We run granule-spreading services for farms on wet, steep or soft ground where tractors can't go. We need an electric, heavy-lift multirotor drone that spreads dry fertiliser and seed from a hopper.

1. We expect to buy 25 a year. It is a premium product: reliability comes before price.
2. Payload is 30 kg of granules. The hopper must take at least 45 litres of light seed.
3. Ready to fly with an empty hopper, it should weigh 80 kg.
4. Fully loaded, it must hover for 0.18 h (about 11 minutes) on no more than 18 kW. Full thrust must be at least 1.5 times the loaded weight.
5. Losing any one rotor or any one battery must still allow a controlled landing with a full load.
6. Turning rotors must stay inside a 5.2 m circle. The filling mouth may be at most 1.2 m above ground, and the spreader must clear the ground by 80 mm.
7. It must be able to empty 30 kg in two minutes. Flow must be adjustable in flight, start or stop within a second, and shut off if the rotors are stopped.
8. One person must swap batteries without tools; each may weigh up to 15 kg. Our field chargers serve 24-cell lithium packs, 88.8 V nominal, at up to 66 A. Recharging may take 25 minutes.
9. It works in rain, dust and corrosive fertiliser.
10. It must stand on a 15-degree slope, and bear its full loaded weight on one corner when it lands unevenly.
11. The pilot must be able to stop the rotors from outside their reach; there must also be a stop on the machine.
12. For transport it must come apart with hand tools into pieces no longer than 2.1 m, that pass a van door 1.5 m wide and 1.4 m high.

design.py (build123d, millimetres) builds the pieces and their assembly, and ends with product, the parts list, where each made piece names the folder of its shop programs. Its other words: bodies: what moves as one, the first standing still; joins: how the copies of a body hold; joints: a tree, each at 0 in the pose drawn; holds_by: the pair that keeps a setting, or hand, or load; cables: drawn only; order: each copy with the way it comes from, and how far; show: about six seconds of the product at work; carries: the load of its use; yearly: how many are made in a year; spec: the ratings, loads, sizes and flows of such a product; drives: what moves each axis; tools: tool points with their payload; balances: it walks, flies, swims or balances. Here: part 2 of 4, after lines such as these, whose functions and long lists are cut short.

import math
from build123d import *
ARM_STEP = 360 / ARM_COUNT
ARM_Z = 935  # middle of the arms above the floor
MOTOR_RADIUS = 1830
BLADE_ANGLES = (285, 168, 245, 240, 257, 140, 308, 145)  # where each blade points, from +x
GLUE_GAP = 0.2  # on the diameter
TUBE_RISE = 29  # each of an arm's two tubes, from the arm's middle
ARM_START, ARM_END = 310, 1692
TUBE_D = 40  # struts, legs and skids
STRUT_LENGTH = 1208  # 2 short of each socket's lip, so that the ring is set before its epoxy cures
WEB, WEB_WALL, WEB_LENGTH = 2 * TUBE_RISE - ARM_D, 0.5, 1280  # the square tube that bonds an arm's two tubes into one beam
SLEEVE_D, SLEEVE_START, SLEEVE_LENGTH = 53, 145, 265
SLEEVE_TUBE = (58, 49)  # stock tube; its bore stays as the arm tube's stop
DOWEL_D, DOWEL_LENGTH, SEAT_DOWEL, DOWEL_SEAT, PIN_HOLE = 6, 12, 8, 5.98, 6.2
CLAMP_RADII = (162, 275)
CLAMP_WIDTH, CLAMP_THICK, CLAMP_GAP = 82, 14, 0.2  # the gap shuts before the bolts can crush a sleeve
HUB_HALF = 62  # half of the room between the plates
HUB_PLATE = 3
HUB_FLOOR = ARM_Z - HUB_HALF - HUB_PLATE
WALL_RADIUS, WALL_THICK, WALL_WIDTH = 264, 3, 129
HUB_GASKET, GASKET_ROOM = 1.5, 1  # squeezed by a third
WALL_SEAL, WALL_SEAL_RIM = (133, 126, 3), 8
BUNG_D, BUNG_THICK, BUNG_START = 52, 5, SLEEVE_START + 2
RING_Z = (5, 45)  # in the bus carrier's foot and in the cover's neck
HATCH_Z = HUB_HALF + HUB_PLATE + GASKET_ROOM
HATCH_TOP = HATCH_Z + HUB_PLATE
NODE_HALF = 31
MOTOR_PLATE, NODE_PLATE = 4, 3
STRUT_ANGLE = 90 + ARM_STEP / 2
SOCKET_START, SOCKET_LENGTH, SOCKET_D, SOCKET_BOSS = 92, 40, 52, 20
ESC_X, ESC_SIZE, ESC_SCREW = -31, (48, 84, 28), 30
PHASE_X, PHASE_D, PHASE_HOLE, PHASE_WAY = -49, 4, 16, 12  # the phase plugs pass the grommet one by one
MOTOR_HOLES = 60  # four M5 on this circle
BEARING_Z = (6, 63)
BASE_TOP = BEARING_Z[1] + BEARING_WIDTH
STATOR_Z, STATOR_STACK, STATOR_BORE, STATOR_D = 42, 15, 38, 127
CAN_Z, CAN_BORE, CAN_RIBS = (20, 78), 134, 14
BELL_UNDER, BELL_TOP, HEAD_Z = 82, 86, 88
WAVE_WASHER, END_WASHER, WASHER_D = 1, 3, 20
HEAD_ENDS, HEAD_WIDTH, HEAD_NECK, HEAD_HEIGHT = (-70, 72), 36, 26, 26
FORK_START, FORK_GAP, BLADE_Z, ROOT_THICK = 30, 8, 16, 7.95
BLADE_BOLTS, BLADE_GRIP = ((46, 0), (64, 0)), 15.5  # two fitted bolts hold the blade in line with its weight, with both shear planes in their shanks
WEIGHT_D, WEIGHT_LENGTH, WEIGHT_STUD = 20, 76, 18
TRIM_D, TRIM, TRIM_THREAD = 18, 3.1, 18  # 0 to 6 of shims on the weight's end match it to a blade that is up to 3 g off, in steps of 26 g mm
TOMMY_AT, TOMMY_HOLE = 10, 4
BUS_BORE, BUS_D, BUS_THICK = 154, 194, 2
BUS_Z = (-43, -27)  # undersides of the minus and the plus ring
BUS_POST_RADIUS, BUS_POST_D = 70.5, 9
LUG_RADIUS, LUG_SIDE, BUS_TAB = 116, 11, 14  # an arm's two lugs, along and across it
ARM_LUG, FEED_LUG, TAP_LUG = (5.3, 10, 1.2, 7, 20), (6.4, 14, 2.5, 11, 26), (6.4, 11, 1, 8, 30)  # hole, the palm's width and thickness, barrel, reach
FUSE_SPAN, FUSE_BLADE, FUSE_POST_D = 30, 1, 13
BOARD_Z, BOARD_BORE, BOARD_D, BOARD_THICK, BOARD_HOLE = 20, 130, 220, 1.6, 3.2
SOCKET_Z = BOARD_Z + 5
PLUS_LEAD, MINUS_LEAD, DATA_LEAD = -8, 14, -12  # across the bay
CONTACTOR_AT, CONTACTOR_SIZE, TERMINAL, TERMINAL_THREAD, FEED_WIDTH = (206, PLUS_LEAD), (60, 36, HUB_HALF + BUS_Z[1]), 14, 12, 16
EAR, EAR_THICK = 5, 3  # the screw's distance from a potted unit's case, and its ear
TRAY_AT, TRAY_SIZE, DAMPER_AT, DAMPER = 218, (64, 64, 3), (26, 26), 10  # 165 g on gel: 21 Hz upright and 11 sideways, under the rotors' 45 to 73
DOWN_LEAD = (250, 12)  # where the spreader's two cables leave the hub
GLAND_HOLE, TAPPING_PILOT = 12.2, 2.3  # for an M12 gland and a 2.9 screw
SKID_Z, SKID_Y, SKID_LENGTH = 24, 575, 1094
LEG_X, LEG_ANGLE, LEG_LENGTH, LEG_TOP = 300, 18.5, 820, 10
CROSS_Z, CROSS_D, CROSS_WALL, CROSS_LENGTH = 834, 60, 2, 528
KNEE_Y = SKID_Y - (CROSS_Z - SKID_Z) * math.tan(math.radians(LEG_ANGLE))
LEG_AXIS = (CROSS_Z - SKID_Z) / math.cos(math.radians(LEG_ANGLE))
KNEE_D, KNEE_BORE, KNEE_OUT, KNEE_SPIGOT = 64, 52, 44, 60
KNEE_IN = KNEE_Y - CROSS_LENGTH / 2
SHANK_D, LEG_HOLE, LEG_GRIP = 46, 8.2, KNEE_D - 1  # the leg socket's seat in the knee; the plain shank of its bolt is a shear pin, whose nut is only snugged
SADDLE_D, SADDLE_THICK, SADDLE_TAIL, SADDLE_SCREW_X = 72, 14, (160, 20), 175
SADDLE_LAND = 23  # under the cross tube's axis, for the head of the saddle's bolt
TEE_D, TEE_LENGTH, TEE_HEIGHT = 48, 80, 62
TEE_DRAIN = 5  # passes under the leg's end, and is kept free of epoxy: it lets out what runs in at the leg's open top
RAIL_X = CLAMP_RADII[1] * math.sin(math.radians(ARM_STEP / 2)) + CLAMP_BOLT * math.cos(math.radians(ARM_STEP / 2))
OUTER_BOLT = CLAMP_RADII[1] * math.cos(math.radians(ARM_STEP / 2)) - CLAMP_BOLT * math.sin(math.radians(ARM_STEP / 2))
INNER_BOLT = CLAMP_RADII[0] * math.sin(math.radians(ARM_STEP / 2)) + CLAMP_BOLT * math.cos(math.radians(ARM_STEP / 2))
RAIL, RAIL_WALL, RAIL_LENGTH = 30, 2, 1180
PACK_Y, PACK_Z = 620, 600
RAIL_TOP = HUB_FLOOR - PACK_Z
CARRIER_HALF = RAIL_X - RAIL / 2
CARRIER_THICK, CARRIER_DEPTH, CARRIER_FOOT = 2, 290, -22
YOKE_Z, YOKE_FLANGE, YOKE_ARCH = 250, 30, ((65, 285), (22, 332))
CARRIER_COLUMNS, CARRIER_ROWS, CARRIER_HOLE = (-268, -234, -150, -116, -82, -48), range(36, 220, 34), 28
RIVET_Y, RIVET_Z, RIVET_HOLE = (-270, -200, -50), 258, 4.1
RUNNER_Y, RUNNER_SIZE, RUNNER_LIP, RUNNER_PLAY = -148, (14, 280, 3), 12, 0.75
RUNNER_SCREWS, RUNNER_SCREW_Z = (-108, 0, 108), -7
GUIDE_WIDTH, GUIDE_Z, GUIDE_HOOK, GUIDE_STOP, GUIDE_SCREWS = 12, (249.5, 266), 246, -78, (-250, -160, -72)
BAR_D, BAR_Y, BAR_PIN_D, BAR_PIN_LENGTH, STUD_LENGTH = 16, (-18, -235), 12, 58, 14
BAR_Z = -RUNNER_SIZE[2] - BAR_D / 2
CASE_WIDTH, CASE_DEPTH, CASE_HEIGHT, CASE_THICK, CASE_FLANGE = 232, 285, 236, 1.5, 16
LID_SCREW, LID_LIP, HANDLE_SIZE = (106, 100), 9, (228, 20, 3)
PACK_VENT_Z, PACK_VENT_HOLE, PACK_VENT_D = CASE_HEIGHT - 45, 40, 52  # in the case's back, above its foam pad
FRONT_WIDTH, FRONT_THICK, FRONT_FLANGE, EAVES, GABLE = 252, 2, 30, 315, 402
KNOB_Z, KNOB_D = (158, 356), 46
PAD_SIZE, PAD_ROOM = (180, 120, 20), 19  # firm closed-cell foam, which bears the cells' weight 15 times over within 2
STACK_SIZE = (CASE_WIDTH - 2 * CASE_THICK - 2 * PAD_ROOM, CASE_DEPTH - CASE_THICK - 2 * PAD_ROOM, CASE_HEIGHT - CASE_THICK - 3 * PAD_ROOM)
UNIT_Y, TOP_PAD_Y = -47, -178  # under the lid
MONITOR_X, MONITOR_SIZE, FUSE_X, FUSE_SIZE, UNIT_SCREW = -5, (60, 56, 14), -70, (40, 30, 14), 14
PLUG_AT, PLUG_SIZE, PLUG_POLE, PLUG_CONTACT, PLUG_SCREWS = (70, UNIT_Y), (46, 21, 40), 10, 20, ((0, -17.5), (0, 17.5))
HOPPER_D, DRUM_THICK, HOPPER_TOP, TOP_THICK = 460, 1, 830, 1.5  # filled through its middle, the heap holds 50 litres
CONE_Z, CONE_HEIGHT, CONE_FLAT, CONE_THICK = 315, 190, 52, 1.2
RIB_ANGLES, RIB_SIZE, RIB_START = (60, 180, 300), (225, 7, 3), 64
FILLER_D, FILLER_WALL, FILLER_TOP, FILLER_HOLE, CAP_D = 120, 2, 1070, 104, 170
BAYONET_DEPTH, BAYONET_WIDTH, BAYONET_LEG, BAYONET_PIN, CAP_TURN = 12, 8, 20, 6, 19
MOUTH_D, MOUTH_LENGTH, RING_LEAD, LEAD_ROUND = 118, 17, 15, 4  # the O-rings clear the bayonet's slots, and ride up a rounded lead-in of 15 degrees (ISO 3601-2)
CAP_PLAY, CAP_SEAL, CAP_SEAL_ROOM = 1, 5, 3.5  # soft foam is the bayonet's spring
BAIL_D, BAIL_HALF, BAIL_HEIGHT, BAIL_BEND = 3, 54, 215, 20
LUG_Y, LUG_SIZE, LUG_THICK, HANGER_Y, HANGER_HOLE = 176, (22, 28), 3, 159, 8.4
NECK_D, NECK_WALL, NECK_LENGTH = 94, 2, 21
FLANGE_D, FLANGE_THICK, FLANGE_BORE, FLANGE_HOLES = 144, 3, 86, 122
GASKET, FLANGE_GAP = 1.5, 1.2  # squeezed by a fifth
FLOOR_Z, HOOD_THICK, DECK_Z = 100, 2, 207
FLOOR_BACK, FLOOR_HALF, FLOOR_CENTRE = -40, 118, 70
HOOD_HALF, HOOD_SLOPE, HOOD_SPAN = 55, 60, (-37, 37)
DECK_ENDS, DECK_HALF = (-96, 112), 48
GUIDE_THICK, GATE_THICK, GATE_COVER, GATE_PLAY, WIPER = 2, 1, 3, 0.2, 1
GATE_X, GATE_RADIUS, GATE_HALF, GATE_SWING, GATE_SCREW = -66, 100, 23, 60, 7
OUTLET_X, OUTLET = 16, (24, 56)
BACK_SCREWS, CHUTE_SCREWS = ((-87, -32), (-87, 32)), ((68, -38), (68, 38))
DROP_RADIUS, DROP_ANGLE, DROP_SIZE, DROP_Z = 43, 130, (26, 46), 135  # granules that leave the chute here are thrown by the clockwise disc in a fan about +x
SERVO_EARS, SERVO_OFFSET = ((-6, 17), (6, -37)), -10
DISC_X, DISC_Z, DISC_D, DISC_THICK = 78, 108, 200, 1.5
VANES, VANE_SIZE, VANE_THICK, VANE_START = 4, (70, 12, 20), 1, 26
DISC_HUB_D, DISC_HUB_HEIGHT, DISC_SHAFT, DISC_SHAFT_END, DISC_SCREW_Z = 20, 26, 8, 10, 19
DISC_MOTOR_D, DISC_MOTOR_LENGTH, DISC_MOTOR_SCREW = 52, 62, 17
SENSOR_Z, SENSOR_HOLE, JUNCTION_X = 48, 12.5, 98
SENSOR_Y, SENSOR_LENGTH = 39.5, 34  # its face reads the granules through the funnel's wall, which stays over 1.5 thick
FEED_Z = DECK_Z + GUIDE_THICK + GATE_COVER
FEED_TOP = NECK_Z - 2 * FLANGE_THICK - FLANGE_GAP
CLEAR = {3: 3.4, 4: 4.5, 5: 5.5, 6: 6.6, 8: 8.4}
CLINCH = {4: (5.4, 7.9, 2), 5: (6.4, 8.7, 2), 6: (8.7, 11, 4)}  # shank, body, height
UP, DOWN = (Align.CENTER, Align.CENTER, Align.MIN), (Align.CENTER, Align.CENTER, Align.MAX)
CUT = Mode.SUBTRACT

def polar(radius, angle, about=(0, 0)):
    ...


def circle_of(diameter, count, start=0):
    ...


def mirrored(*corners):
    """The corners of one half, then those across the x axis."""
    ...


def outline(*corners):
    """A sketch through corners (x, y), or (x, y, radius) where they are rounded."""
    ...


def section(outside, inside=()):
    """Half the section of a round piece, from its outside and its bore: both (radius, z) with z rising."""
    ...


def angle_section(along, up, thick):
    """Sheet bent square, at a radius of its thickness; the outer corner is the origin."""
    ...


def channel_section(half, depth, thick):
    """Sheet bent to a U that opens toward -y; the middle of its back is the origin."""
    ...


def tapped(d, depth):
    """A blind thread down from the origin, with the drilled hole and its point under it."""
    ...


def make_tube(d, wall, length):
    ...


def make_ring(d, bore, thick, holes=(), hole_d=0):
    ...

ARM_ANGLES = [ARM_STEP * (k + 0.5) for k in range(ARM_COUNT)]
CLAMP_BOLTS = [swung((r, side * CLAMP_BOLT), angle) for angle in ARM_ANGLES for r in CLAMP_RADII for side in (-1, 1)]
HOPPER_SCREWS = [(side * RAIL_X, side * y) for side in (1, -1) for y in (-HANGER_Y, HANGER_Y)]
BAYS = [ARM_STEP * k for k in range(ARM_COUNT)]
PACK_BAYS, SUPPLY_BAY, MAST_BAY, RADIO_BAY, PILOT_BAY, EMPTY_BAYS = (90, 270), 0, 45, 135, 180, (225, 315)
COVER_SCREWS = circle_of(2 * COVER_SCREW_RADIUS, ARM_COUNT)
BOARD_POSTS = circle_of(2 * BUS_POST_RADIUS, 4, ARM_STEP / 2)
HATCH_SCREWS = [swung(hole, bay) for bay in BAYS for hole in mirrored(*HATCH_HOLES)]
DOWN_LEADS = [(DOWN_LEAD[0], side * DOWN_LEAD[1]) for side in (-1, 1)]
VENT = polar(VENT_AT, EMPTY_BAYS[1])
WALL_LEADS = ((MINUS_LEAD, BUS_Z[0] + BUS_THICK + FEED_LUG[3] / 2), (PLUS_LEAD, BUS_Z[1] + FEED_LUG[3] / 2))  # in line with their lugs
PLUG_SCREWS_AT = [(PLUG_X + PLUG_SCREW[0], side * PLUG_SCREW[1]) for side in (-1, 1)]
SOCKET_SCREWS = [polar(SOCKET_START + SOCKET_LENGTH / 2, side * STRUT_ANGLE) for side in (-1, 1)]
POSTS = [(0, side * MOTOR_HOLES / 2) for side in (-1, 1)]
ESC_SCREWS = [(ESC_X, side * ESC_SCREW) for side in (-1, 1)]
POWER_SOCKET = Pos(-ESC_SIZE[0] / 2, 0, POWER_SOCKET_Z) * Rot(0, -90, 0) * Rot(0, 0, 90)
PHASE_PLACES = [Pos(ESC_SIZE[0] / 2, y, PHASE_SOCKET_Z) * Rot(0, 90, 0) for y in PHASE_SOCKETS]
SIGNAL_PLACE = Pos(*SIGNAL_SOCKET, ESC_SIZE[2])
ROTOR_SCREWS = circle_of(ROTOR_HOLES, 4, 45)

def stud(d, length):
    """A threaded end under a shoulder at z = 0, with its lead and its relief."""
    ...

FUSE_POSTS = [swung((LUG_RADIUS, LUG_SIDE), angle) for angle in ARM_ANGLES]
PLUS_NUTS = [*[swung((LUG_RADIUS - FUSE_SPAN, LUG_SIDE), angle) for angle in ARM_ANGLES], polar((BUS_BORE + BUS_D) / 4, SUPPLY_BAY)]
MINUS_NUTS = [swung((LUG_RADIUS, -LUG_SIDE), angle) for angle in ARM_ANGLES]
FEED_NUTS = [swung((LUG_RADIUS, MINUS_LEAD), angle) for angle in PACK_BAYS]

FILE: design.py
def make_arm_fuse():
    with BuildPart() as fuse:
        with BuildSketch():
            RectangleRounded(FUSE_SPAN + 11, 12, 2)
            with GridLocations(FUSE_SPAN, 0, 2, 1):
                Circle(CLEAR[5] / 2, mode=CUT)
        extrude(amount=FUSE_BLADE)
        Box(15, 12, 8, align=UP)
    return fuse.part


def make_hub_board():
    return make_ring(BOARD_D, BOARD_BORE, BOARD_THICK, BOARD_POSTS, BOARD_HOLE)


def make_potted_unit(length, width, height):
    """A sealed case with an ear at each side."""
    with BuildPart() as unit:
        with BuildSketch():
            RectangleRounded(length, width, 3)
        extrude(amount=height)
        with BuildSketch():
            SlotCenterToCenter(width + 2 * EAR, 10, rotation=90)
            with GridLocations(0, width + 2 * EAR, 1, 2):
                Circle(CLEAR[3] / 2, mode=CUT)
        extrude(amount=EAR_THICK)
    return unit.part


def make_contactor():
    """Its two tapped terminals lie on top, where a key reaches them through the hatch."""
    with BuildPart() as contactor:
        add(make_potted_unit(*CONTACTOR_SIZE))
        with Locations((0, 0, CONTACTOR_SIZE[2])), GridLocations(2 * TERMINAL, 0, 2, 1):
            Cylinder(6 / 2, TERMINAL_THREAD, align=DOWN, mode=CUT)
    return contactor.part


def make_damper():
    with BuildPart() as damper:
        revolve(section(((1.5, -HUB_PLATE), (1.5, 0), (5, 0), (5, 2), (4, DAMPER / 2), (5, DAMPER - 2), (5, DAMPER))), Axis.Z)
        with Locations((0, 0, DAMPER)):
            Cylinder(1.5, 5, align=DOWN, mode=CUT)
    return damper.part


def make_avionics_tray():
    with BuildPart() as tray:
        with BuildSketch():
            RectangleRounded(*TRAY_SIZE[:2], 7)
            with GridLocations(2 * DAMPER_AT[0], 2 * DAMPER_AT[1], 2, 2):
                Circle(CLEAR[3] / 2, mode=CUT)
        extrude(amount=TRAY_SIZE[2])
    return tray.part


def make_block(length, width, height, corner=3):
    with BuildPart() as block:
        with BuildSketch():
            RectangleRounded(length, width, corner)
        extrude(amount=height)
    return block.part


def make_panel_unit(depth, *head):
    """A unit with an M16 x 1 neck through its hatch, and its head above."""
    with BuildPart() as unit:
        revolve(section(((7, -depth), (7, -14), (8, -14), (8, 0), (11, 0), *head)), Axis.Z)
    return unit.part


def make_antenna():
    with BuildPart() as antenna:
        revolve(section(((3, -8), (3, 0), (5.5, 0), (5.5, 18), (4, 24), (3.2, 85, 2.5))), Axis.Z)
    return antenna.part


# ================================================================ landing gear
SADDLE_THREAD = 13


def saddle_sketch():
    top, tail, bolt = HUB_FLOOR - CROSS_Z, SADDLE_TAIL[0] - LEG_X, OUTER_BOLT - LEG_X
    with BuildSketch() as sketch:
        Circle(SADDLE_D / 2)
        add(outline((0, top), (tail, top, 2), (tail, top - SADDLE_TAIL[1], 5), (bolt - 8, -SADDLE_LAND, 3), (bolt + 12, -SADDLE_LAND, 20), polar(SADDLE_D / 2, 252)))
    return sketch.sketch


def make_saddle():
    with BuildPart() as saddle:
        extrude(saddle_sketch(), SADDLE_THICK)
        Hole((CROSS_D + GLUE_GAP) / 2)
        screw, bolt = (Pos(x - LEG_X, HUB_FLOOR - CROSS_Z, SADDLE_THICK / 2) * Rot(-90, 0, 0) for x in (SADDLE_SCREW_X, OUTER_BOLT))
        with Locations(screw):
            add(tapped(6, SADDLE_THREAD), mode=CUT)
        with Locations(bolt):
            Hole(CLEAR[6] / 2)
    return saddle.part


KNEE_SEAT = (CROSS_D - 2 * CROSS_WALL - GLUE_GAP) / 2
KNEE_OUTSIDE = ((KNEE_SEAT - 0.6, -KNEE_IN - KNEE_SPIGOT), (KNEE_SEAT, 1 - KNEE_IN - KNEE_SPIGOT), (KNEE_SEAT, -KNEE_IN), (KNEE_D / 2 - 1, -KNEE_IN),
                (KNEE_D / 2, 1 - KNEE_IN), (KNEE_D / 2, KNEE_OUT - 1), (KNEE_D / 2 - 1, KNEE_OUT))
KNEE_INSIDE = ((KNEE_BORE / 2, -KNEE_IN - KNEE_SPIGOT), (KNEE_BORE / 2, KNEE_OUT))


def make_knee():
    with BuildPart() as knee:
        revolve(section(KNEE_OUTSIDE, KNEE_INSIDE), Axis.Z)
        with Locations(Rot(LEG_ANGLE - 90, 0, 0)):
            Hole(SHANK_D / 2)
        with Locations(Plane.YZ):
            Hole(LEG_HOLE / 2)
    return knee.part


def make_knee_cap():
    with BuildPart() as cap:
        revolve(section(((KNEE_BORE / 2 - 0.5, -10), (KNEE_BORE / 2 + 0.55, -9), (KNEE_BORE / 2 + 0.55, 0), (KNEE_D / 2 - 1, 0), (KNEE_D / 2 - 1, 5, 4))), Axis.Z)
        with Locations((0, 0, 2)):
            Cylinder(KNEE_BORE / 2 - 4, 12, align=DOWN, mode=CUT)
    return cap.part


LEG_SOCKET_OUTSIDE = ((27, -117), (28, -116), (28, -107), (24.5, -99), (24.5, -43), (SHANK_D / 2 - 0.05, -43), (SHANK_D / 2 - 0.05, 41), (SHANK_D / 2 - 1, 42))
LEG_SOCKET_INSIDE = ((TUBE_D / 2 + 0.7, -117), ((TUBE_D + GLUE_GAP) / 2, -116), ((TUBE_D + GLUE_GAP) / 2, -LEG_TOP), (19, -LEG_TOP), (19, 42))


def make_leg_socket():
    with BuildPart() as socket:
        revolve(section(LEG_SOCKET_OUTSIDE, LEG_SOCKET_INSIDE), Axis.Z)
        with Locations(Plane.YZ):
            Hole(LEG_HOLE / 2)
    return socket.part


def make_skid_tee():
    bore, floor = TUBE_D / 2 + GLUE_GAP, LEG_AXIS - LEG_TOP - LEG_LENGTH
    with BuildPart() as tee:
        revolve(outline(*[(y, x) for x, y in mirrored((bore + 2, TEE_LENGTH / 2), (TEE_D / 2, TEE_LENGTH / 2 - 8))], (-TEE_LENGTH / 2, 0), (TEE_LENGTH / 2, 0)), Axis.X)
        with BuildSketch(Plane.XY.offset(6)):
            Ellipse(TEE_LENGTH / 2 - 2, TEE_D / 2 - 1)
        for z, wide in ((24, 30), (38, 24.5), (TEE_HEIGHT, TEE_D / 2 - 1)):
            with BuildSketch(Plane.XY.offset(z)):
                Ellipse(wide + 0.1, TEE_D / 2 - 1)
        loft()
        with Locations(Plane.YZ):
            Hole(bore)
        with Locations((0, 0, floor)):
            Cylinder(bore, TEE_HEIGHT, align=UP, mode=CUT)
        with Locations(Plane.XZ * Pos(0, floor)):
            Hole(TEE_DRAIN / 2)
    return tee.part


def make_skid_cap():
    with BuildPart() as cap:
        revolve(section(((TUBE_D / 2 + 2, -24), (TUBE_D / 2 + 2.5, 3, 3))), Axis.Z)
        Cylinder(TUBE_D / 2 - 0.45, 24, align=DOWN, mode=CUT)
    return cap.part


# ================================================================ rails and batteries
RAIL_BOLTS = (-OUTER_BOLT, -INNER_BOLT, INNER_BOLT, OUTER_BOLT)
RAIL_RIVETS, RAIL_SCREWS = ([side * (PACK_Y + y) for side in (1, -1) for y in places] for places in (RIVET_Y, GUIDE_SCREWS))


def make_rail():
    """A channel along y, open downward; the middle of its back is the origin, and -x is inboard."""
    with BuildPart() as rail:
        with BuildSketch(Plane.XZ):
            Rectangle(RAIL, RAIL, align=(Align.CENTER, Align.MAX))
            with Locations((0, -RAIL_WALL)):
                Rectangle(RAIL - 2 * RAIL_WALL, RAIL, align=(Align.CENTER, Align.MAX), mode=CUT)
        extrude(amount=RAIL_LENGTH / 2, both=True)
        for places, d in ((RAIL_BOLTS, CLEAR[6]), ((-HANGER_Y, HANGER_Y), HANGER_HOLE)):
            with Locations(*[(0, y) for y in places]):
                Hole(d / 2)
        for places, d, side in ((RAIL_RIVETS, RIVET_HOLE, -1), (RAIL_SCREWS, CLEAR[3], -1), (RAIL_SCREWS, CLEAR[6], 1)):  # the last let a driver through
            with BuildSketch(Plane.YZ), Locations(*[(y, RIVET_Z - RAIL_TOP) for y in places]):
                Circle(d / 2)
            extrude(amount=side * RAIL, mode=CUT)
    return rail.part


def make_carrier_side():
    """Drawn along the pack and up from its foot."""
    with BuildPart() as side:
        with BuildSketch():
            add(outline((-8, CARRIER_FOOT, 6), (-8, RAIL_TOP, 3), (-CARRIER_DEPTH, RAIL_TOP, 6), (-CARRIER_DEPTH, CARRIER_FOOT, 25)))
            with Locations(*[(y, z) for y in CARRIER_COLUMNS for z in CARRIER_ROWS]):
                Circle(CARRIER_HOLE / 2, mode=CUT)
            for places, z, d in ((BAR_Y, BAR_Z, CLEAR[6]), (RIVET_Y, RIVET_Z, RIVET_HOLE), (GUIDE_SCREWS, RIVET_Z, CLEAR[3]),
                                 ([RUNNER_Y + y for y in RUNNER_SCREWS], RUNNER_SCREW_Z, CLEAR[3])):
                with Locations(*[(y, z) for y in places]):
                    Circle(d / 2, mode=CUT)
        extrude(amount=CARRIER_THICK)
    return side.part


CARRIER_INSIDE = CARRIER_HALF - CARRIER_THICK


def make_runner():
    """The pack slides on it, and its tapered lip guides the case. The origin lies on the carrier's side, and -x is inboard"""
    (width, length, thick), lip = RUNNER_SIZE, CARRIER_INSIDE - CASE_WIDTH / 2 - RUNNER_PLAY
    end = length / 2
    with BuildPart() as runner:
        extrude(Plane.YZ * outline((-end, -thick), (end, -thick), (end, 1 - thick), (end - 6, 0), (6 - end, 0), (-end, 1 - thick)), width, dir=(-1, 0, 0))
        extrude(Plane.XY.offset(-thick) * outline(*mirrored((0, end), (-1, end), (-lip, end - 15))), thick + RUNNER_LIP, dir=(0, 0, 1))
        with BuildSketch(Plane.YZ), Locations(*[(y, RUNNER_SCREW_Z) for y in RUNNER_SCREWS]):
            RectangleRounded(12, 10, 2)
            Circle(TAPPING_PILOT / 2, mode=CUT)
        extrude(amount=-width)
    return runner.part


def make_top_guide():
    """Its rear hook holds the lip of the pack's lid down. A pack that tips as it is drawn out lifts that lip against the front hook, and stops until it is held level"""
    (low, top), back = GUIDE_Z, -CARRIER_DEPTH
    with BuildPart() as guide:
        with BuildSketch():
            add(outline((back, top, 2), (back, GUIDE_HOOK), (back + 14, GUIDE_HOOK), (back + 28, low), (GUIDE_STOP, low), (GUIDE_STOP, GUIDE_HOOK),
                        (GUIDE_STOP + 6, GUIDE_HOOK), (GUIDE_STOP + 20, GUIDE_HOOK + 10), (GUIDE_STOP + 20, top, 2)))
            for places, d in ((RIVET_Y[:2], 8.5), (GUIDE_SCREWS, TAPPING_PILOT)):
                with Locations(*[(y, RIVET_Z) for y in places]):
                    Circle(d / 2, mode=CUT)
        extrude(amount=GUIDE_WIDTH)
    return guide.part


def make_carrier_yoke():  # joins the two sides and takes the pack's lock knob
    half, t = CARRIER_INSIDE, CARRIER_THICK
    with BuildPart() as yoke:
        extrude(Pos(0, 0, YOKE_Z) * channel_section(half, YOKE_FLANGE, t), RAIL_TOP - YOKE_Z)
        with BuildSketch(Plane.XZ):
            add(outline((8 - half, RAIL_TOP), (half - 8, RAIL_TOP), (0, GABLE - 12, 24)))
        extrude(amount=t)
        with BuildSketch(Plane.XZ):
            arch = ((YOKE_ARCH[0][0], YOKE_Z - 1), *[(*corner, 15) for corner in YOKE_ARCH])
            add(outline(*arch, *[(-x, *rest) for x, *rest in arch[::-1]]))
            with Locations((0, KNOB_Z[1])):
                Circle(CLINCH[6][0] / 2)
        extrude(amount=t, mode=CUT)
    return yoke.part


BAR_LENGTH = 2 * CARRIER_INSIDE
BAR_OUTSIDE = ((BAR_D / 2 - 0.5, 0), (BAR_D / 2, 0.5), (BAR_D / 2, BAR_LENGTH - 0.5), (BAR_D / 2 - 0.5, BAR_LENGTH))
BAR_PIN_OUTSIDE = (*stud(6, STUD_LENGTH), (BAR_PIN_D / 2, 0), (BAR_PIN_D / 2, BAR_PIN_LENGTH - 1.5), (BAR_PIN_D / 2 - 1.5, BAR_PIN_LENGTH))


def make_carrier_bar():
    with BuildPart() as bar:
        revolve(section(BAR_OUTSIDE), Axis.Z)
        with Locations(Rot(180, 0, 0), Pos(0, 0, BAR_LENGTH)):
            add(tapped(6, STUD_LENGTH), mode=CUT)
    return bar.part


def make_bar_pin():
    with BuildPart() as pin:
        revolve(section(BAR_PIN_OUTSIDE), Axis.Z)
        with Locations(Plane.YZ * Pos(0, BAR_PIN_LENGTH - TOMMY_AT)):  # for a tommy bar
            Hole(TOMMY_HOLE / 2)
    return pin.part


def make_case_front():
    """The gabled end of a pack, with the grip knob in its middle and the lock knob in its gable."""
    half, t = FRONT_WIDTH / 2, FRONT_THICK
    with BuildPart() as front:
        extrude(Pos(0, t, -t) * channel_section(half, FRONT_FLANGE, t), EAVES + t)
        with BuildSketch(Plane.XZ):
            add(outline((6 - half, EAVES), (half - 6, EAVES), (0, GABLE, 30)))
        extrude(amount=-t)
        with Locations(Plane.XZ), Locations(*[(0, z) for z in KNOB_Z]):
            Hole(CLEAR[6] / 2)
    return front.part


def make_case_shell():
    """Floor and back; the origin is the middle of their outer corner."""
    with BuildPart() as shell:
        extrude(Plane.YZ * angle_section(CASE_DEPTH, CASE_HEIGHT - 2 * CASE_THICK - 0.5, CASE_THICK), CASE_WIDTH / 2 - CASE_THICK, both=True)
        # The back reaches up to the sides' flanges, and between them to the lid, which is set in silicone all round.
        for half, top in ((CASE_WIDTH / 2 - 4, CASE_HEIGHT - CASE_THICK), (CASE_WIDTH / 2 - CASE_FLANGE, CASE_HEIGHT)):
            with Locations((0, 0, top - 0.1)):
                Box(2 * half - 1, CASE_THICK, 8, align=(Align.CENTER, Align.MIN, Align.MAX))
        with BuildSketch(Plane.XZ), Locations((0, PACK_VENT_Z)):
            Circle(PACK_VENT_HOLE / 2)
        extrude(amount=-CASE_THICK, mode=CUT)
    return shell.part


def make_pack_vent():
    """Its flange lies on the back of the case, bedded on silicone."""
    spigot, rim = PACK_VENT_HOLE / 2 - 0.1, PACK_VENT_D / 2
    with BuildPart() as vent:
        revolve(section(((spigot, -4), (spigot, 0), (rim, 0), (rim, 8, 3))), Axis.Z)
    return vent.part


def make_case_side():
    """The origin is the middle of its upper outer edge; the flange points to -x."""
    with BuildPart() as side:
        extrude(Plane.XZ * Rot(0, 0, 180) * angle_section(CASE_FLANGE, CASE_HEIGHT, CASE_THICK), CASE_DEPTH / 2, both=True)
        with Locations(*[(LID_SCREW[0] - CASE_WIDTH / 2, y) for y in (-LID_SCREW[1], 0, LID_SCREW[1])]):
            Hole(CLINCH[4][0] / 2)
    return side.part


UNIT_SCREWS = [(x + side * UNIT_SCREW, UNIT_Y) for x in (MONITOR_X, FUSE_X) for side in (-1, 1)]
SOCKET_HOLES = [(PLUG_AT[0] + x, PLUG_AT[1] + y) for x, y in PLUG_SCREWS]


def make_case_lid():  # carries monitor, fuse and socket, and is their heat sink; its rear edge is bent up to a lip
    with BuildPart() as lid:
        extrude(Plane.YZ * Pos(0.5 - CASE_DEPTH, 0) * angle_section(CASE_DEPTH - 1, LID_LIP, CASE_THICK), CASE_WIDTH / 2, both=True)
        with BuildSketch():
            with Locations((0, -CASE_DEPTH / 2)), GridLocations(2 * LID_SCREW[0], LID_SCREW[1], 2, 3):
                Circle(CLEAR[4] / 2)
            with Locations(*UNIT_SCREWS, *SOCKET_HOLES):
                Circle(CLEAR[4] / 2)
            with Locations(PLUG_AT):
                RectangleRounded(PLUG_SIZE[0] + 0.6, PLUG_SIZE[1] + 0.6, 1)
        extrude(amount=CASE_THICK, mode=CUT)
    return lid.part


def make_pack_handle():  # lies flat over the pack's middle, and draws out of its end caps when it is lifted
    length, width, thick = HANDLE_SIZE
    half = ((length / 2, 0), (length / 2, thick), (length / 2 - 24, thick), (length / 4, thick + 5, 60))
    under = ((length / 4, 5, 60), (length / 2 - 24, 0))
    with BuildPart() as handle:
        side = (*under, *half)
        extrude(Plane.XZ * outline(*side, *[(-x, *rest) for x, *rest in side[::-1]]), width / 2, both=True)
        with GridLocations(2 * LID_SCREW[0], 0, 2, 1):
            Hole(CLEAR[4] / 2)
    return handle.part


def make_foam_pad():
    return make_block(*PAD_SIZE, 6)


def make_cell_stack():  # pouch cells between end plates in a hard sleeve, whose chamfers lead it in between the pads
    with BuildPart() as stack:
        Box(*STACK_SIZE, align=UP)
        chamfer(stack.edges().group_by(Axis.Z)[0], 6)
    return stack.part


def make_lid_unit(length, width, height):
    """A case that hangs under the origin by two M4 threads."""
    with BuildPart() as unit:
        with BuildSketch():
            RectangleRounded(length, width, 3)
        extrude(amount=-height)
        with GridLocations(2 * UNIT_SCREW, 0, 2, 1):
            Cylinder(4 / 2, 7, align=DOWN, mode=CUT)
    return unit.part


def make_pack_plug():
    """It stands on its socket with two contacts down in it, and is pulled upward."""
    with BuildPart() as plug:
        Box(*PLUG_SIZE, align=UP)
        chamfer(plug.edges().filter_by(Axis.Z), 2)
        with GridLocations(2 * PLUG_POLE, 0, 2, 1):
            Cylinder(5, PLUG_CONTACT, align=DOWN)
    return plug.part


def make_pack_socket():
    """Its flange lies on the lid."""
    width, depth, _ = PLUG_SIZE
    with BuildPart() as socket:
        Box(width, depth, PLUG_CONTACT + 7, align=DOWN)
        chamfer(socket.edges().filter_by(Axis.Z), 2)
        with BuildSketch():
            RectangleRounded(width + 6, depth + 26, 4)
        extrude(amount=-EAR_THICK)
        with GridLocations(2 * PLUG_POLE, 0, 2, 1):
            Cylinder(5, PLUG_CONTACT + 1, align=DOWN, mode=CUT)
        with Locations(*PLUG_SCREWS):
            Hole(CLEAR[4] / 2)
    return socket.part


# ================================================================ hopper
CONE_KNEE = HOPPER_D / 2 - CONE_FLAT  # the cone rises at 45 degrees
CONE_MITRE = CONE_THICK * math.tan(math.radians(22.5))
CONE_OUTSIDE = ((NECK_D / 2 - NECK_WALL, 0), (CONE_FLAT, 0, 4 + CONE_THICK), (HOPPER_D / 2, CONE_KNEE, 8 + CONE_THICK), (HOPPER_D / 2, CONE_HEIGHT))
CONE_INSIDE = ((NECK_D / 2 - NECK_WALL, CONE_THICK), (CONE_FLAT - CONE_MITRE, CONE_THICK, 4), (HOPPER_D / 2 - CONE_THICK, CONE_KNEE + CONE_MITRE, 8), (HOPPER_D / 2 - CONE_THICK, CONE_HEIGHT))
DRUM_HEIGHT = HOPPER_TOP - CONE_Z - CONE_HEIGHT
FILLER_Z = HOPPER_TOP + TOP_THICK
FLANGE_STUDS = [polar(FLANGE_HOLES / 2, angle) for angle in (45, 135, 225, 325)]  # one stands off the square, so that the spreader fits one way only


def make_hopper_cone():
    with BuildPart() as cone:
        revolve(section(CONE_OUTSIDE, CONE_INSIDE), Axis.Z)
    return cone.part


def make_hopper_drum():
    return make_tube(HOPPER_D, DRUM_THICK, DRUM_HEIGHT)


def make_hopper_top():
    return make_ring(HOPPER_D, FILLER_HOLE, TOP_THICK)


def make_cone_rib():
    length, height, thick = RIB_SIZE
    with BuildPart() as rib:
        extrude(outline((0, 0), (length, 0), (length, 2), (length - 10, height, 5), (10, height, 5), (0, 2)), thick / 2, both=True)
    return rib.part


LUG_HEIGHT = HUB_FLOOR - RAIL_WALL - FILLER_Z


def make_hopper_lug():
    """The origin is the middle of its upper outer edge."""
    with BuildPart() as lug:
        extrude(Plane.YZ * Rot(0, 0, 180) * angle_section(LUG_SIZE[1], LUG_HEIGHT, LUG_THICK), LUG_SIZE[0] / 2, both=True)
        with Locations((0, HANGER_Y - LUG_Y)):
            Hole(CLINCH[6][0] / 2)
    return lug.part


FILLER_LENGTH, FILLER_BORE = FILLER_TOP - FILLER_Z, FILLER_D - 2 * FILLER_WALL
LEAD_LENGTH = (FILLER_D - MOUTH_D) / 2 / math.tan(math.radians(RING_LEAD))
FILLER_OUTSIDE = ((FILLER_D / 2, 0), (FILLER_D / 2, FILLER_LENGTH - MOUTH_LENGTH - LEAD_LENGTH, LEAD_ROUND), (MOUTH_D / 2, FILLER_LENGTH - MOUTH_LENGTH), (MOUTH_D / 2, FILLER_LENGTH))


def make_filler_tube():
    """Two slots in its mouth take the cap's pins, and let air in under the cap's rim as the granules run out"""
    with BuildPart() as tube:
        revolve(section(FILLER_OUTSIDE, ((FILLER_BORE / 2, 0), (FILLER_BORE / 2, FILLER_LENGTH))), Axis.Z)
        with BuildSketch(*[Rot(0, 0, angle) * Location(Plane.YZ) for angle in (0, 180)]):
            with Locations((0, FILLER_LENGTH)):
                SlotCenterToCenter(2 * BAYONET_DEPTH, BAYONET_WIDTH, rotation=90)
            with Locations((-BAYONET_LEG / 2, FILLER_LENGTH - BAYONET_DEPTH)):
                SlotCenterToCenter(BAYONET_LEG, BAYONET_WIDTH)
        extrude(amount=FILLER_D, mode=CUT)
    return tube.part


CAP_PLUG = FILLER_D / 2 - FILLER_WALL - CAP_PLAY


def make_filler_cap():
    plug, rim, seat = CAP_PLUG, CAP_D / 2, CAP_SEAL_ROOM
    with BuildPart() as cap:
        revolve(Plane.XZ * outline((0, 22), (45, 22, 50), (rim, 8, 8), (rim, -8), (rim - 2.5, -8), (rim - 2.5, 6.2, 5.5), (plug + 7, 12.6), (plug + 7, seat), (plug, seat),
                                   (plug, -17), (plug - 1.5, -20), (plug - 3, -20), (plug - 3, 16.2), (44.6, 19.5, 47), (0, 19.5)), Axis.Z)
        pin_z = (BAYONET_WIDTH - BAYONET_PIN) / 2 - BAYONET_DEPTH
        with PolarLocations(plug - 1, 2, -CAP_TURN), Locations(Pos(0, 0, pin_z) * Rot(0, 90, 0)):
            Cylinder(BAYONET_PIN / 2, 6, align=UP)
    return cap.part


def make_cap_seal():
    return make_ring(2 * CAP_PLUG + 14, 2 * CAP_PLUG, CAP_SEAL)


def make_sieve():
    with BuildPart() as sieve:
        with BuildSketch():
            Circle(FILLER_D / 2 - FILLER_WALL - 0.5)
            with Locations((0, 0), *circle_of(40, 6), *circle_of(80, 12)):
                Circle(8.5, mode=CUT)
            with Locations(*circle_of(2 * BAIL_HALF, 2)):
                Circle(BAIL_D / 2 + 0.05, mode=CUT)
        extrude(amount=1)
    return sieve.part


def make_sieve_bail():  # reaches up to the filler's mouth, and keeps the sieve level on its way down
    with BuildPart() as bail:
        with BuildLine(Plane.XZ):
            FilletPolyline((-BAIL_HALF, 0), (-BAIL_HALF, BAIL_HEIGHT), (BAIL_HALF, BAIL_HEIGHT), (BAIL_HALF, 0), radius=BAIL_BEND)
        with BuildSketch(), Locations((-BAIL_HALF, 0)):
            Circle(BAIL_D / 2)
        sweep()
    return bail.part


def make_neck():
    return make_tube(NECK_D, NECK_WALL, NECK_LENGTH)


def make_neck_flange():
    return make_ring(FLANGE_D, FLANGE_BORE, FLANGE_THICK, FLANGE_STUDS, 5)


def make_feed_flange():
    return make_ring(FLANGE_D, NECK_D - 2 * NECK_WALL, FLANGE_THICK, FLANGE_STUDS, CLEAR[5])


def make_neck_gasket():
    return make_ring(FLANGE_D, FLANGE_BORE, GASKET, FLANGE_STUDS, CLEAR[5])


def make_cable_clip():
    with BuildPart() as clip:
        with BuildSketch():
            with Locations((4, 0)):
                RectangleRounded(13, 38, 2)
            with Locations((-HOPPER_D / 2, 0)):
                Circle(HOPPER_D / 2, mode=CUT)
            with Locations((5, -DOWN_LEAD[1]), (5, DOWN_LEAD[1])):
                Circle(3.3, mode=CUT)
                Rectangle(8, 4, align=(Align.MIN, Align.CENTER), mode=CUT)
        extrude(amount=12)
    return clip.part


# ================================================================ spreader
GATE_PIVOT = (GATE_X, 0)
STACK_SCREWS = BACK_SCREWS + CHUTE_SCREWS
DISC_MOTOR_SCREWS = [(DISC_X, side * DISC_MOTOR_SCREW) for side in (-1, 1)]
SERVO_SCREWS = [(GATE_X + x, y) for x, y in SERVO_EARS]


def outlet_sketch(more=0):
    with BuildSketch() as sketch, Locations((OUTLET_X, 0)):
        SlotOverall(OUTLET[1] + 2 * more, OUTLET[0] + 2 * more, rotation=90)
    return sketch.sketch


def make_feed_tube():
    with BuildPart() as tube:
        add(make_tube(NECK_D, NECK_WALL, FEED_TOP - FEED_Z))
        with Locations(Pos(0, 0, SENSOR_Z) * Rot(-90, 0, 0)):
            Cylinder(SENSOR_HOLE / 2, NECK_D, align=UP, mode=CUT)
    return tube.part


def funnel_body(wall, top):
    with BuildPart() as body:
        with BuildSketch():
            with Locations((OUTLET_X, 0)):
                RectangleRounded(OUTLET[0] + 2 * wall, OUTLET[1] + 2 * wall, OUTLET[0] / 2 + wall - 0.5)
        with BuildSketch(Plane.XY.offset(top)):
            RectangleRounded(FLANGE_BORE - 1 + 2 * wall, FLANGE_BORE - 1 + 2 * wall, FLANGE_BORE / 2 - 0.8 + wall)
        loft()
    return body.part


def make_funnel():
    top, reach = FEED_TOP + FLANGE_THICK - FEED_Z, NECK_D / 2 - NECK_WALL - 0.3
    with BuildPart() as funnel:
        add(funnel_body(2, top))
        extrude(outlet_sketch(4.5), 3)
        extrude(outlet_sketch(1.8), -GATE_COVER)
        with Locations(Pos(0, reach - 1.5, SENSOR_Z) * Rot(-90, 0, 0)):
            Cylinder(9, 16, align=DOWN)
        with Locations(Pos(0, SENSOR_Y, SENSOR_Z) * Rot(-90, 0, 0)):
            Cylinder(6.15, SENSOR_LENGTH, align=UP, mode=CUT)
        add(funnel_body(0, top), mode=CUT)
        with BuildSketch(), Locations((OUTLET_X, 0)):
            RectangleRounded(*OUTLET, OUTLET[0] / 2 - 0.5)
        extrude(amount=-GATE_COVER, mode=CUT)
    return funnel.part


def gate_case_sketch():
    """What the gate's guide and cover share; the lobe takes the open gate."""
    with BuildSketch() as sketch:
        add(outline((DECK_ENDS[0], -46, 10), (-20, -64, 60), (DECK_ENDS[1], -46, 24), (DECK_ENDS[1], 46, 24), (30, 66, 60), (-12, 110, 70), (-72, 110, 10), (DECK_ENDS[0], 40, 20)))
        with Locations(*STACK_SCREWS, *DISC_MOTOR_SCREWS):
            Circle(CLEAR[4] / 2, mode=CUT)
        with Locations(*SERVO_SCREWS):
            Circle(CLEAR[3] / 2, mode=CUT)
    return sketch.sketch


def gate_sketch(radius, low, high, hub):
    """A fan about the pivot, from one angle to another."""
    with BuildSketch() as sketch:
        with BuildLine():
            ThreePointArc(*[polar(radius, angle) for angle in (low, (low + high) / 2, high)])
            Polyline(polar(radius, high), (0, 0), polar(radius, low))
        make_face()
        Circle(hub)
    return sketch.sketch


def make_gate_guide():  # the two straight edges of its window are the gate's stops
    with BuildPart() as guide:
        with BuildSketch():
            add(gate_case_sketch())
            with Locations(GATE_PIVOT):
                add(gate_sketch(GATE_RADIUS + 1, -GATE_HALF - 1, GATE_SWING + GATE_HALF + 1, 14), mode=CUT)
        extrude(amount=GUIDE_THICK)
    return guide.part


def make_gate_cover():
    with BuildPart() as cover:
        with BuildSketch():
            add(gate_case_sketch())
            add(outlet_sketch(2.2), mode=CUT)
            with Locations(GATE_PIVOT):
                Circle(11, mode=CUT)
        extrude(amount=GATE_COVER)
    return cover.part


def make_gate_wiper():  # felt under the funnel's lip, which the shut gate squeezes by a fifth
    with BuildPart() as wiper:
        with BuildSketch():
            add(outlet_sketch(4))
            add(outlet_sketch(), mode=CUT)
        extrude(amount=WIPER)
    return wiper.part


def make_gate():
    with BuildPart() as gate:
        extrude(gate_sketch(GATE_RADIUS, -GATE_HALF, GATE_HALF, 13), GATE_THICK)
        with GridLocations(0, 2 * GATE_SCREW, 1, 2):
            Hole(3.2 / 2)
    return gate.part


def make_hood():
    """The deck under the gate, with a sloping wall at each side; the origin is on top of it."""
    t = HOOD_THICK
    wall = (DECK_Z - FLOOR_Z - t - t * math.cos(math.radians(HOOD_SLOPE))) / math.sin(math.radians(HOOD_SLOPE))
    foot = polar(wall, -HOOD_SLOPE, (HOOD_HALF, 0))
    side = ((HOOD_HALF, 0, 2 * t), foot, polar(t, -HOOD_SLOPE - 90, foot), (HOOD_HALF - t * math.tan(math.radians(HOOD_SLOPE / 2)), -t, t))
    with BuildPart() as hood:
        extrude(Plane.YZ.offset(HOOD_SPAN[0]) * outline(*side, *[(-y, *rest) for y, *rest in side[::-1]]), HOOD_SPAN[1] - HOOD_SPAN[0])
        extrude(outline(*mirrored((DECK_ENDS[1], DECK_HALF, 26), (DECK_ENDS[0], DECK_HALF, 10))), -t)
        extrude(outlet_sketch(2), -t, mode=CUT)
        for places, d in (([GATE_PIVOT], 21), (BACK_SCREWS, CLINCH[4][0]), ([*CHUTE_SCREWS, *DISC_MOTOR_SCREWS], CLEAR[4]), (SERVO_SCREWS, CLEAR[3])):
            with Locations(*places):
                Hole(d / 2)
    return hood.part


def chute_body(wall):
    """From the outlet it winds round the disc's motor."""
    fall, (across, along) = DROP_Z - DECK_Z + HOOD_THICK, DROP_SIZE
    with BuildPart() as body:
        with BuildSketch(), Locations((OUTLET_X, 0)):
            RectangleRounded(OUTLET[0] + 5 + 2 * wall, OUTLET[1] + 5 + 2 * wall, 12 + wall)
        for z, radius, angle, more in ((fall / 2, DROP_RADIUS + 8, DROP_ANGLE + 27, 6), (fall, DROP_RADIUS, DROP_ANGLE, 0)):
            with BuildSketch(Plane.XY.offset(z)), Locations(polar(radius, angle, (DISC_X, 0))):
                RectangleRounded(across + 2 * wall, along + more + 2 * wall, 8 + more / 3 + wall, rotation=angle - 180)
        loft()
    return body.part

def make_chute():  # hangs under the deck and leads the granules from the outlet to their place on the disc
    x, y = CHUTE_SCREWS[1]
    with BuildPart() as chute:
        with BuildSketch():
            add(outline(*mirrored((x + 6, y + 6, 6), (OUTLET_X - 18, y - 3, 14))))
            with Locations((DISC_X, 0)):
                Circle(DISC_MOTOR_D / 2 + 1.5, mode=CUT)
        extrude(amount=-3)
        add(chute_body(2))
        add(chute_body(0), mode=CUT)
        with Locations(*CHUTE_SCREWS):
            Cylinder(5.5, 11, align=DOWN)
            Cylinder(5 / 2, 9.5, align=DOWN, mode=CUT)
    return chute.part


def make_spreader_floor():
    """The plate under the disc, with the back wall bent up from it."""
    t, top = HOOD_THICK, DECK_Z - HOOD_THICK - FLOOR_Z
    with BuildPart() as floor:
        extrude(Plane.XZ * Pos(FLOOR_BACK - t, 0) * angle_section(FLOOR_CENTRE - FLOOR_BACK + t, 8, t), FLOOR_HALF, both=True)
        with Locations((FLOOR_CENTRE, 0)):
            Cylinder(FLOOR_HALF, t, 180, rotation=(0, 0, -90), align=(Align.CENTER, Align.MIN, Align.MIN))
        extrude(Plane.YZ.offset(FLOOR_BACK - t) * outline((-FLOOR_HALF, 8), (FLOOR_HALF, 8), (HOOD_HALF, top), (-HOOD_HALF, top)), t)
    return floor.part


def make_servo_case():
    """It hangs under the origin by a flange, with its output there."""
    with BuildPart() as case:
        with Locations((0, SERVO_OFFSET)):
            Box(23, 44, 40, align=DOWN)
            Box(23, 62, EAR_THICK, align=DOWN)
        fillet(case.edges().filter_by(Axis.Z).group_by(SortBy.LENGTH)[-1], 2)
        with Locations(*SERVO_EARS):
            Hole(CLEAR[3] / 2)
        Cylinder(4.05, 8, align=DOWN, mode=CUT)
        Cylinder(10.1, 2, align=DOWN, mode=CUT)
    return case.part


HORN_TOP = HOOD_THICK + GATE_PLAY


def make_servo_horn():
    with BuildPart() as horn:
        revolve(section(((4, -7.9), (4, -1.9), (10, -1.9), (10, HORN_TOP))), Axis.Z)
        with GridLocations(0, 2 * GATE_SCREW, 1, 2):
            Hole(3 / 2)
    return horn.part


def make_disc_motor():
    with BuildPart() as motor:
        revolve(section(((12, -DISC_MOTOR_LENGTH - 3), (12, -DISC_MOTOR_LENGTH), (DISC_MOTOR_D / 2, -DISC_MOTOR_LENGTH, 3), (DISC_MOTOR_D / 2, 0))), Axis.Z)
        with GridLocations(0, 2 * DISC_MOTOR_SCREW, 1, 2):
            Cylinder(4 / 2, 9, align=DOWN, mode=CUT)
        with Locations((0, 0, -30)):
            Cylinder(DISC_SHAFT / 2 + 0.05, DISC_MOTOR_LENGTH, align=DOWN, mode=CUT)
    return motor.part


def make_disc_shaft():  # the motor's own, with a flat
    with BuildPart() as shaft:
        Cylinder(DISC_SHAFT / 2 - 0.01, DECK_Z - HOOD_THICK - 30.1 - DISC_Z - DISC_SHAFT_END, align=UP)
        with Locations((DISC_SHAFT / 2 - 1, 0, 4)):
            Box(2, DISC_SHAFT, 10, align=(Align.MIN, Align.CENTER, Align.MIN), mode=CUT)
    return shaft.part


DISC_HUB_OUTSIDE = ((5.4, 0), (5.9, 0.5), (5.9, DISC_THICK), (DISC_HUB_D / 2, DISC_THICK), (DISC_HUB_D / 2, DISC_HUB_HEIGHT - 1), (DISC_HUB_D / 2 - 1, DISC_HUB_HEIGHT))


def make_disc_hub():
    with BuildPart() as hub:
        revolve(section(DISC_HUB_OUTSIDE), Axis.Z)
        Hole(DISC_SHAFT / 2)
        with Locations(Pos(0, 0, DISC_SCREW_Z) * Rot(0, 90, 0)):
            Cylinder(4 / 2, DISC_HUB_D, align=UP, mode=CUT)
    return hub.part


def make_disc():
    return make_ring(DISC_D, 12, DISC_THICK)


def make_vane():
    length, foot, height = VANE_SIZE
    with BuildPart() as vane:
        extrude(Plane.YZ * angle_section(foot, height, VANE_THICK), length)
    return vane.part


# ================================================================ where the copies stand
def at(frames, *places):
    """Each place in each frame."""
    return [frame * place for frame in frames for place in places]


def spots(points, z=0, turn=Location()):
    return [Pos(x, y, z) * turn for x, y in points]


def bay(angle):
    return Rot(0, 0, angle) * Pos(0, 0, ARM_Z)


FLIP, ALONG_X, BACK_X, ALONG_Y, UPRIGHT = Rot(180, 0, 0), Rot(0, 90, 0), Rot(0, -90, 0), Rot(-90, 0, 0), Location(Plane.YZ)
HUB = [bay(0)]
ARMS = [bay(angle) for angle in ARM_ANGLES]
TUBES = at(ARMS, Pos(0, 0, -TUBE_RISE) * ALONG_X, Pos(0, 0, TUBE_RISE) * ALONG_X * Rot(0, 0, 180))
CLAMPS = at(ARMS, *[Pos(r - CLAMP_THICK / 2, 0, 0) * UPRIGHT for r in CLAMP_RADII])
NODES = at(ARMS, Pos(MOTOR_RADIUS, 0, 0))
CONTROLLERS = at(NODES, Pos(ESC_X, 0, -NODE_HALF))
MOTORS = at(NODES, Pos(0, 0, NODE_HALF + MOTOR_PLATE))
ROTORS = [motor * Rot(0, 0, blade - arm) for motor, blade, arm in zip(MOTORS, BLADE_ANGLES, ARM_ANGLES)]
HEADS = at(ROTORS, Pos(0, 0, HEAD_Z))
WEIGHTS = at(HEADS, Pos(HEAD_ENDS[0], 0, BLADE_Z) * BACK_X)
SIDES = [Rot(0, 0, 0), Rot(0, 0, 180)]
KNEES = at(SIDES, Pos(LEG_X, KNEE_Y, CROSS_Z), Pos(-LEG_X, KNEE_Y, CROSS_Z))
LEGS = at(KNEES, Rot(LEG_ANGLE, 0, 0))
LEG_BOLTS = at(SIDES, Pos(LEG_X + KNEE_D / 2, KNEE_Y, CROSS_Z) * ALONG_X, Pos(-LEG_X - KNEE_D / 2, KNEE_Y, CROSS_Z) * BACK_X)
LUGS = [Pos(x, math.copysign(LUG_Y, y), FILLER_Z + LUG_HEIGHT) * SIDES[y < 0] for x, y in HOPPER_SCREWS]
SKIDS = at(SIDES, Pos(0, SKID_Y, SKID_Z))
PACKS = at(SIDES, Pos(0, PACK_Y, PACK_Z))
CASES = at(PACKS, Pos(0, -CASE_DEPTH / 2, 0))
LIDS = at(PACKS, Pos(0, 0, CASE_HEIGHT))
RUNNERS = at(at(PACKS, Pos(0, RUNNER_Y, 0)), *at(SIDES, Pos(CARRIER_INSIDE, 0, 0)))
PACK_PLUGS = at(LIDS, Pos(*PLUG_AT, CASE_THICK + EAR_THICK))
STACKS = at(PACKS, Pos(0, -PAD_ROOM - STACK_SIZE[1] / 2, CASE_THICK + PAD_ROOM))
STACK_TOP, SQUEEZE = CASE_THICK + PAD_ROOM + STACK_SIZE[2], PAD_SIZE[2] - PAD_ROOM
LOW_PADS = [Pos(0, 0, SQUEEZE) * Rot(0, 0, 90) * FLIP,  # floor, side, front, side and back; the front one stands upright, over the grip knob's screw
            *[Rot(0, 0, 90 * k) * Pos(STACK_SIZE[k % 2] / 2 - SQUEEZE, 0, PAD_SIZE[k != 1] / 2 + 10) * UPRIGHT * Rot(0, 0, 90 * (k == 1)) for k in range(4)]]
TOP_PADS = [Pos(0, TOP_PAD_Y, STACK_TOP + k * PAD_ROOM - SQUEEZE) * Rot(0, 0, 90) for k in (0, 1)]
POWER_BAYS = [bay(angle) for angle in PACK_BAYS]
WALLS = [bay(angle) * Pos(WALL_RADIUS, 0, 0) * UPRIGHT for angle in (*[angle for angle in BAYS if angle not in PACK_BAYS], *PACK_BAYS)]
MINUS_TOP, PLUS_TOP = (z + BUS_THICK for z in BUS_Z)
INNER_TERMINAL, OUTER_TERMINAL = ((CONTACTOR_AT[0] + side * TERMINAL, PLUS_LEAD) for side in (-1, 1))
PANEL_BAYS = [bay(angle) for angle in (SUPPLY_BAY, PILOT_BAY, MAST_BAY)]
GATE = Pos(GATE_X, 0, DECK_Z - HOOD_THICK)
DISC = Pos(DISC_X, 0, DISC_Z)
STRUT_START = MOTOR_RADIUS * math.sin(math.radians(ARM_STEP / 2)) - STRUT_LENGTH / 2
ON_RAIL = [abs(abs(x) - RAIL_X) < 0.1 for x, y in CLAMP_BOLTS]
IN_SADDLE = [abs(abs(x) - OUTER_BOLT) < 0.1 for x, y in CLAMP_BOLTS]
LID_SCREWS = [(a * LID_SCREW[0], b * LID_SCREW[1]) for a in (1, -1) for b in (-1, 1)]
HANDLE_SCREWS = [(side * LID_SCREW[0], 0) for side in (1, -1)]

PLACES = {
    "Lower plate": [Pos(0, 0, HUB_FLOOR)],
    "Upper plate": at(HUB, Pos(0, 0, HUB_HALF)),
    "Hub wall": WALLS[:-2],
    "Lead wall": WALLS[-2:],
    "Wall seal": at(WALLS, Pos(0, 0, -WALL_SEAL[2])),
    "Wall grommet": at(POWER_BAYS, *[Pos(WALL_RADIUS, y, z) * ALONG_X for y, z in WALL_LEADS]),
    "Data grommet": at(POWER_BAYS, Pos(WALL_RADIUS, DATA_LEAD, SOCKET_Z) * ALONG_X),
    "Floor gland": spots(DOWN_LEADS, HUB_FLOOR, FLIP),
    "Hub vent": spots([VENT], HUB_FLOOR, FLIP),
    "Gland nut": spots([*DOWN_LEADS, VENT], HUB_FLOOR + HUB_PLATE),
    "Hatch gasket": [bay(angle) * Pos(0, 0, HATCH_Z - GASKET_ROOM) for angle in BAYS],
    "Switch hatch": at(PANEL_BAYS, Pos(0, 0, HATCH_Z)),
    "Converter hatch": at(POWER_BAYS, Pos(0, 0, HATCH_Z)),
    "Antenna hatch": [bay(RADIO_BAY) * Pos(0, 0, HATCH_Z)],
    "Plain hatch": [bay(angle) * Pos(0, 0, HATCH_Z) for angle in EMPTY_BAYS],
    "Hatch screw": at(HUB, *spots(HATCH_SCREWS, HATCH_TOP)),
    "Cover gasket": at(HUB, Pos(0, 0, HATCH_Z - GASKET_ROOM)),
    "Hub cover": at(HUB, Pos(0, 0, HATCH_Z)),
    "Tube seal": at(HUB, Pos(0, 0, RING_Z[0] - HUB_HALF), Pos(0, 0, HATCH_Z + RING_Z[1])),
    "Cover screw": at(HUB, *spots(COVER_SCREWS, HATCH_Z + EAR_THICK)),
    "Clamp foot": at(CLAMPS, Rot(0, 0, 180)),
    "Clamp cap": CLAMPS,
    "Clamp middle": CLAMPS,
    "Clamp bolt": at(HUB, *spots(CLAMP_BOLTS, HUB_HALF + HUB_PLATE)),
    "Foot screw": [Pos(x, y, HUB_FLOOR - RAIL_WALL * rail) * FLIP for (x, y), rail, saddle in zip(CLAMP_BOLTS, ON_RAIL, IN_SADDLE) if not saddle],
    "Clamp dowel": at(ARMS, *[Pos(r, 0, -DOWEL_LENGTH / 2) for r in CLAMP_RADII]),
    "Seat dowel": at(ARMS, *[Pos(r, 0, 0) * turn * Pos(0, 0, TUBE_RISE + SLEEVE_TUBE[1] / 2) for r in CLAMP_RADII for turn in (FLIP, Location())]),
    "Root sleeve": at(TUBES, Pos(0, 0, SLEEVE_START)),
    "Power bung": at(ARMS, Pos(BUNG_START, 0, -TUBE_RISE) * UPRIGHT),
    "Signal bung": at(ARMS, Pos(BUNG_START, 0, TUBE_RISE) * UPRIGHT),
    "Arm tube": at(TUBES, Pos(0, 0, ARM_START)),
    "Arm web": at(ARMS, Pos(ARM_END - WEB_LENGTH, 0, 0) * ALONG_X),
    "Arm plug": at(TUBES, Pos(0, 0, ARM_END)),
    "Strut": at(NODES, Rot(0, 0, STRUT_ANGLE) * Pos(STRUT_START, 0, 0) * ALONG_X),
    "Strut socket": at(NODES, *[Rot(0, 0, side * STRUT_ANGLE) * Pos(SOCKET_START, 0, 0) * UPRIGHT for side in (-1, 1)]),
    "Motor plate": at(NODES, Pos(0, 0, NODE_HALF)),
    "Phase grommet": at(NODES, Pos(PHASE_X, 0, NODE_HALF)),
    "Node plate": at(NODES, Pos(0, 0, -NODE_HALF - NODE_PLATE)),
    "Node post": at(NODES, *spots(POSTS, -NODE_HALF)),
    "Plug screw": at(NODES, *spots(PLUG_SCREWS_AT, -NODE_HALF - NODE_PLATE, FLIP), *spots(PLUG_SCREWS_AT, NODE_HALF + MOTOR_PLATE)),
    "Socket screw": at(NODES, *spots(SOCKET_SCREWS, -NODE_HALF - NODE_PLATE, FLIP), *spots(SOCKET_SCREWS, NODE_HALF + MOTOR_PLATE)),
    "Motor screw": at(NODES, *spots(circle_of(MOTOR_HOLES, 2), NODE_HALF, FLIP)),
    "Motor bolt": at(NODES, *spots(POSTS, -NODE_HALF - NODE_PLATE, FLIP)),
    "Speed controller": CONTROLLERS,
    "Arm connector": at(CONTROLLERS, POWER_SOCKET),
    "Phase plug": at(CONTROLLERS, *PHASE_PLACES),
    "Signal plug": at(CONTROLLERS, SIGNAL_PLACE),
    "Controller screw": at(NODES, *spots(ESC_SCREWS, -NODE_HALF - NODE_PLATE, FLIP)),
    "Motor base": MOTORS,
    "Motor guard": MOTORS,
    "Stator": at(MOTORS, Pos(0, 0, STATOR_Z)),
    "Bearing outer ring": at(MOTORS, *[Pos(0, 0, z) for z in BEARING_Z]),
    "Bearing inner ring": at(MOTORS, *[Pos(0, 0, z) for z in BEARING_Z]),
    "Wave washer": at(ROTORS, Pos(0, 0, BASE_TOP)),
    "Rotor shaft": ROTORS,
    "End washer": at(ROTORS, Pos(0, 0, BEARING_Z[0] - END_WASHER)),
    "Shaft screw": at(ROTORS, Pos(0, 0, BEARING_Z[0] - END_WASHER) * FLIP),
    "Magnet ring": at(ROTORS, Pos(0, 0, CAN_Z[0])),
    "Bell cap": ROTORS,
    "Rotor head": HEADS,
    "Head screw": at(HEADS, *spots(ROTOR_SCREWS, HEAD_HEIGHT)),
    "Counterweight": WEIGHTS,
    "Trim shims": at(WEIGHTS, Pos(0, 0, WEIGHT_LENGTH)),
    "Trim screw": at(WEIGHTS, Pos(0, 0, WEIGHT_LENGTH + TRIM)),
    "Left blade": at(HEADS[1::2], Pos(0, 0, BLADE_Z)),
    "Right blade": at(HEADS[::2], Pos(0, 0, BLADE_Z)),
    "Blade bolt": at(HEADS, *spots(BLADE_BOLTS, HEAD_HEIGHT)),
    "Bus carrier": at(HUB, Pos(0, 0, -HUB_HALF)),
    "Post insert": at(HUB, *spots(FUSE_POSTS, PLUS_TOP)),
    "Bus ring": at(HUB, Pos(0, 0, BUS_Z[0])),
    "Plus ring": at(HUB, Pos(0, 0, BUS_Z[1])),
    "Bus nut": at(HUB, *spots(MINUS_NUTS, BUS_Z[0], FLIP), *spots(PLUS_NUTS, BUS_Z[1], FLIP)),
    "Feed nut": at(HUB, *spots(FEED_NUTS, BUS_Z[0], FLIP)),
    "Arm fuse": at(ARMS, Pos(LUG_RADIUS - FUSE_SPAN / 2, LUG_SIDE, PLUS_TOP)),
    "Arm lug": at(ARMS, Pos(LUG_RADIUS, LUG_SIDE, PLUS_TOP + FUSE_BLADE), Pos(LUG_RADIUS, -LUG_SIDE, MINUS_TOP)),
    "Feed lug": at(POWER_BAYS, Pos(LUG_RADIUS, MINUS_LEAD, MINUS_TOP), Pos(*OUTER_TERMINAL, BUS_Z[1])),
    "Tap fuse": at(POWER_BAYS, Pos(*OUTER_TERMINAL, BUS_Z[1] + FEED_LUG[2]) * Rot(0, 0, -90)) + at(HUB, Pos(*PLUS_NUTS[-1], PLUS_TOP)),
    "Bus screw": at(HUB, *spots(MINUS_NUTS, MINUS_TOP + ARM_LUG[2]), *spots(PLUS_NUTS, PLUS_TOP + FUSE_BLADE), *spots(FUSE_POSTS, PLUS_TOP + FUSE_BLADE + ARM_LUG[2])),
    "Feed screw": at(POWER_BAYS, Pos(LUG_RADIUS, MINUS_LEAD, MINUS_TOP + FEED_LUG[2]), Pos(*INNER_TERMINAL, PLUS_TOP), Pos(*OUTER_TERMINAL, BUS_Z[1] + FEED_LUG[2] + TAP_LUG[2])),
    "Hub board": at(HUB, Pos(0, 0, BOARD_Z)),
    "Post screw": at(HUB, *spots(BOARD_POSTS, -HUB_HALF - HUB_PLATE, FLIP), *spots(circle_of(2 * BUS_POST_RADIUS, 4), MINUS_TOP),
                     *spots(circle_of(2 * BUS_POST_RADIUS, 4, ARM_STEP), PLUS_TOP), *spots(BOARD_POSTS, BOARD_Z + BOARD_THICK)),
    "Contactor": at(POWER_BAYS, Pos(*CONTACTOR_AT, -HUB_HALF)),
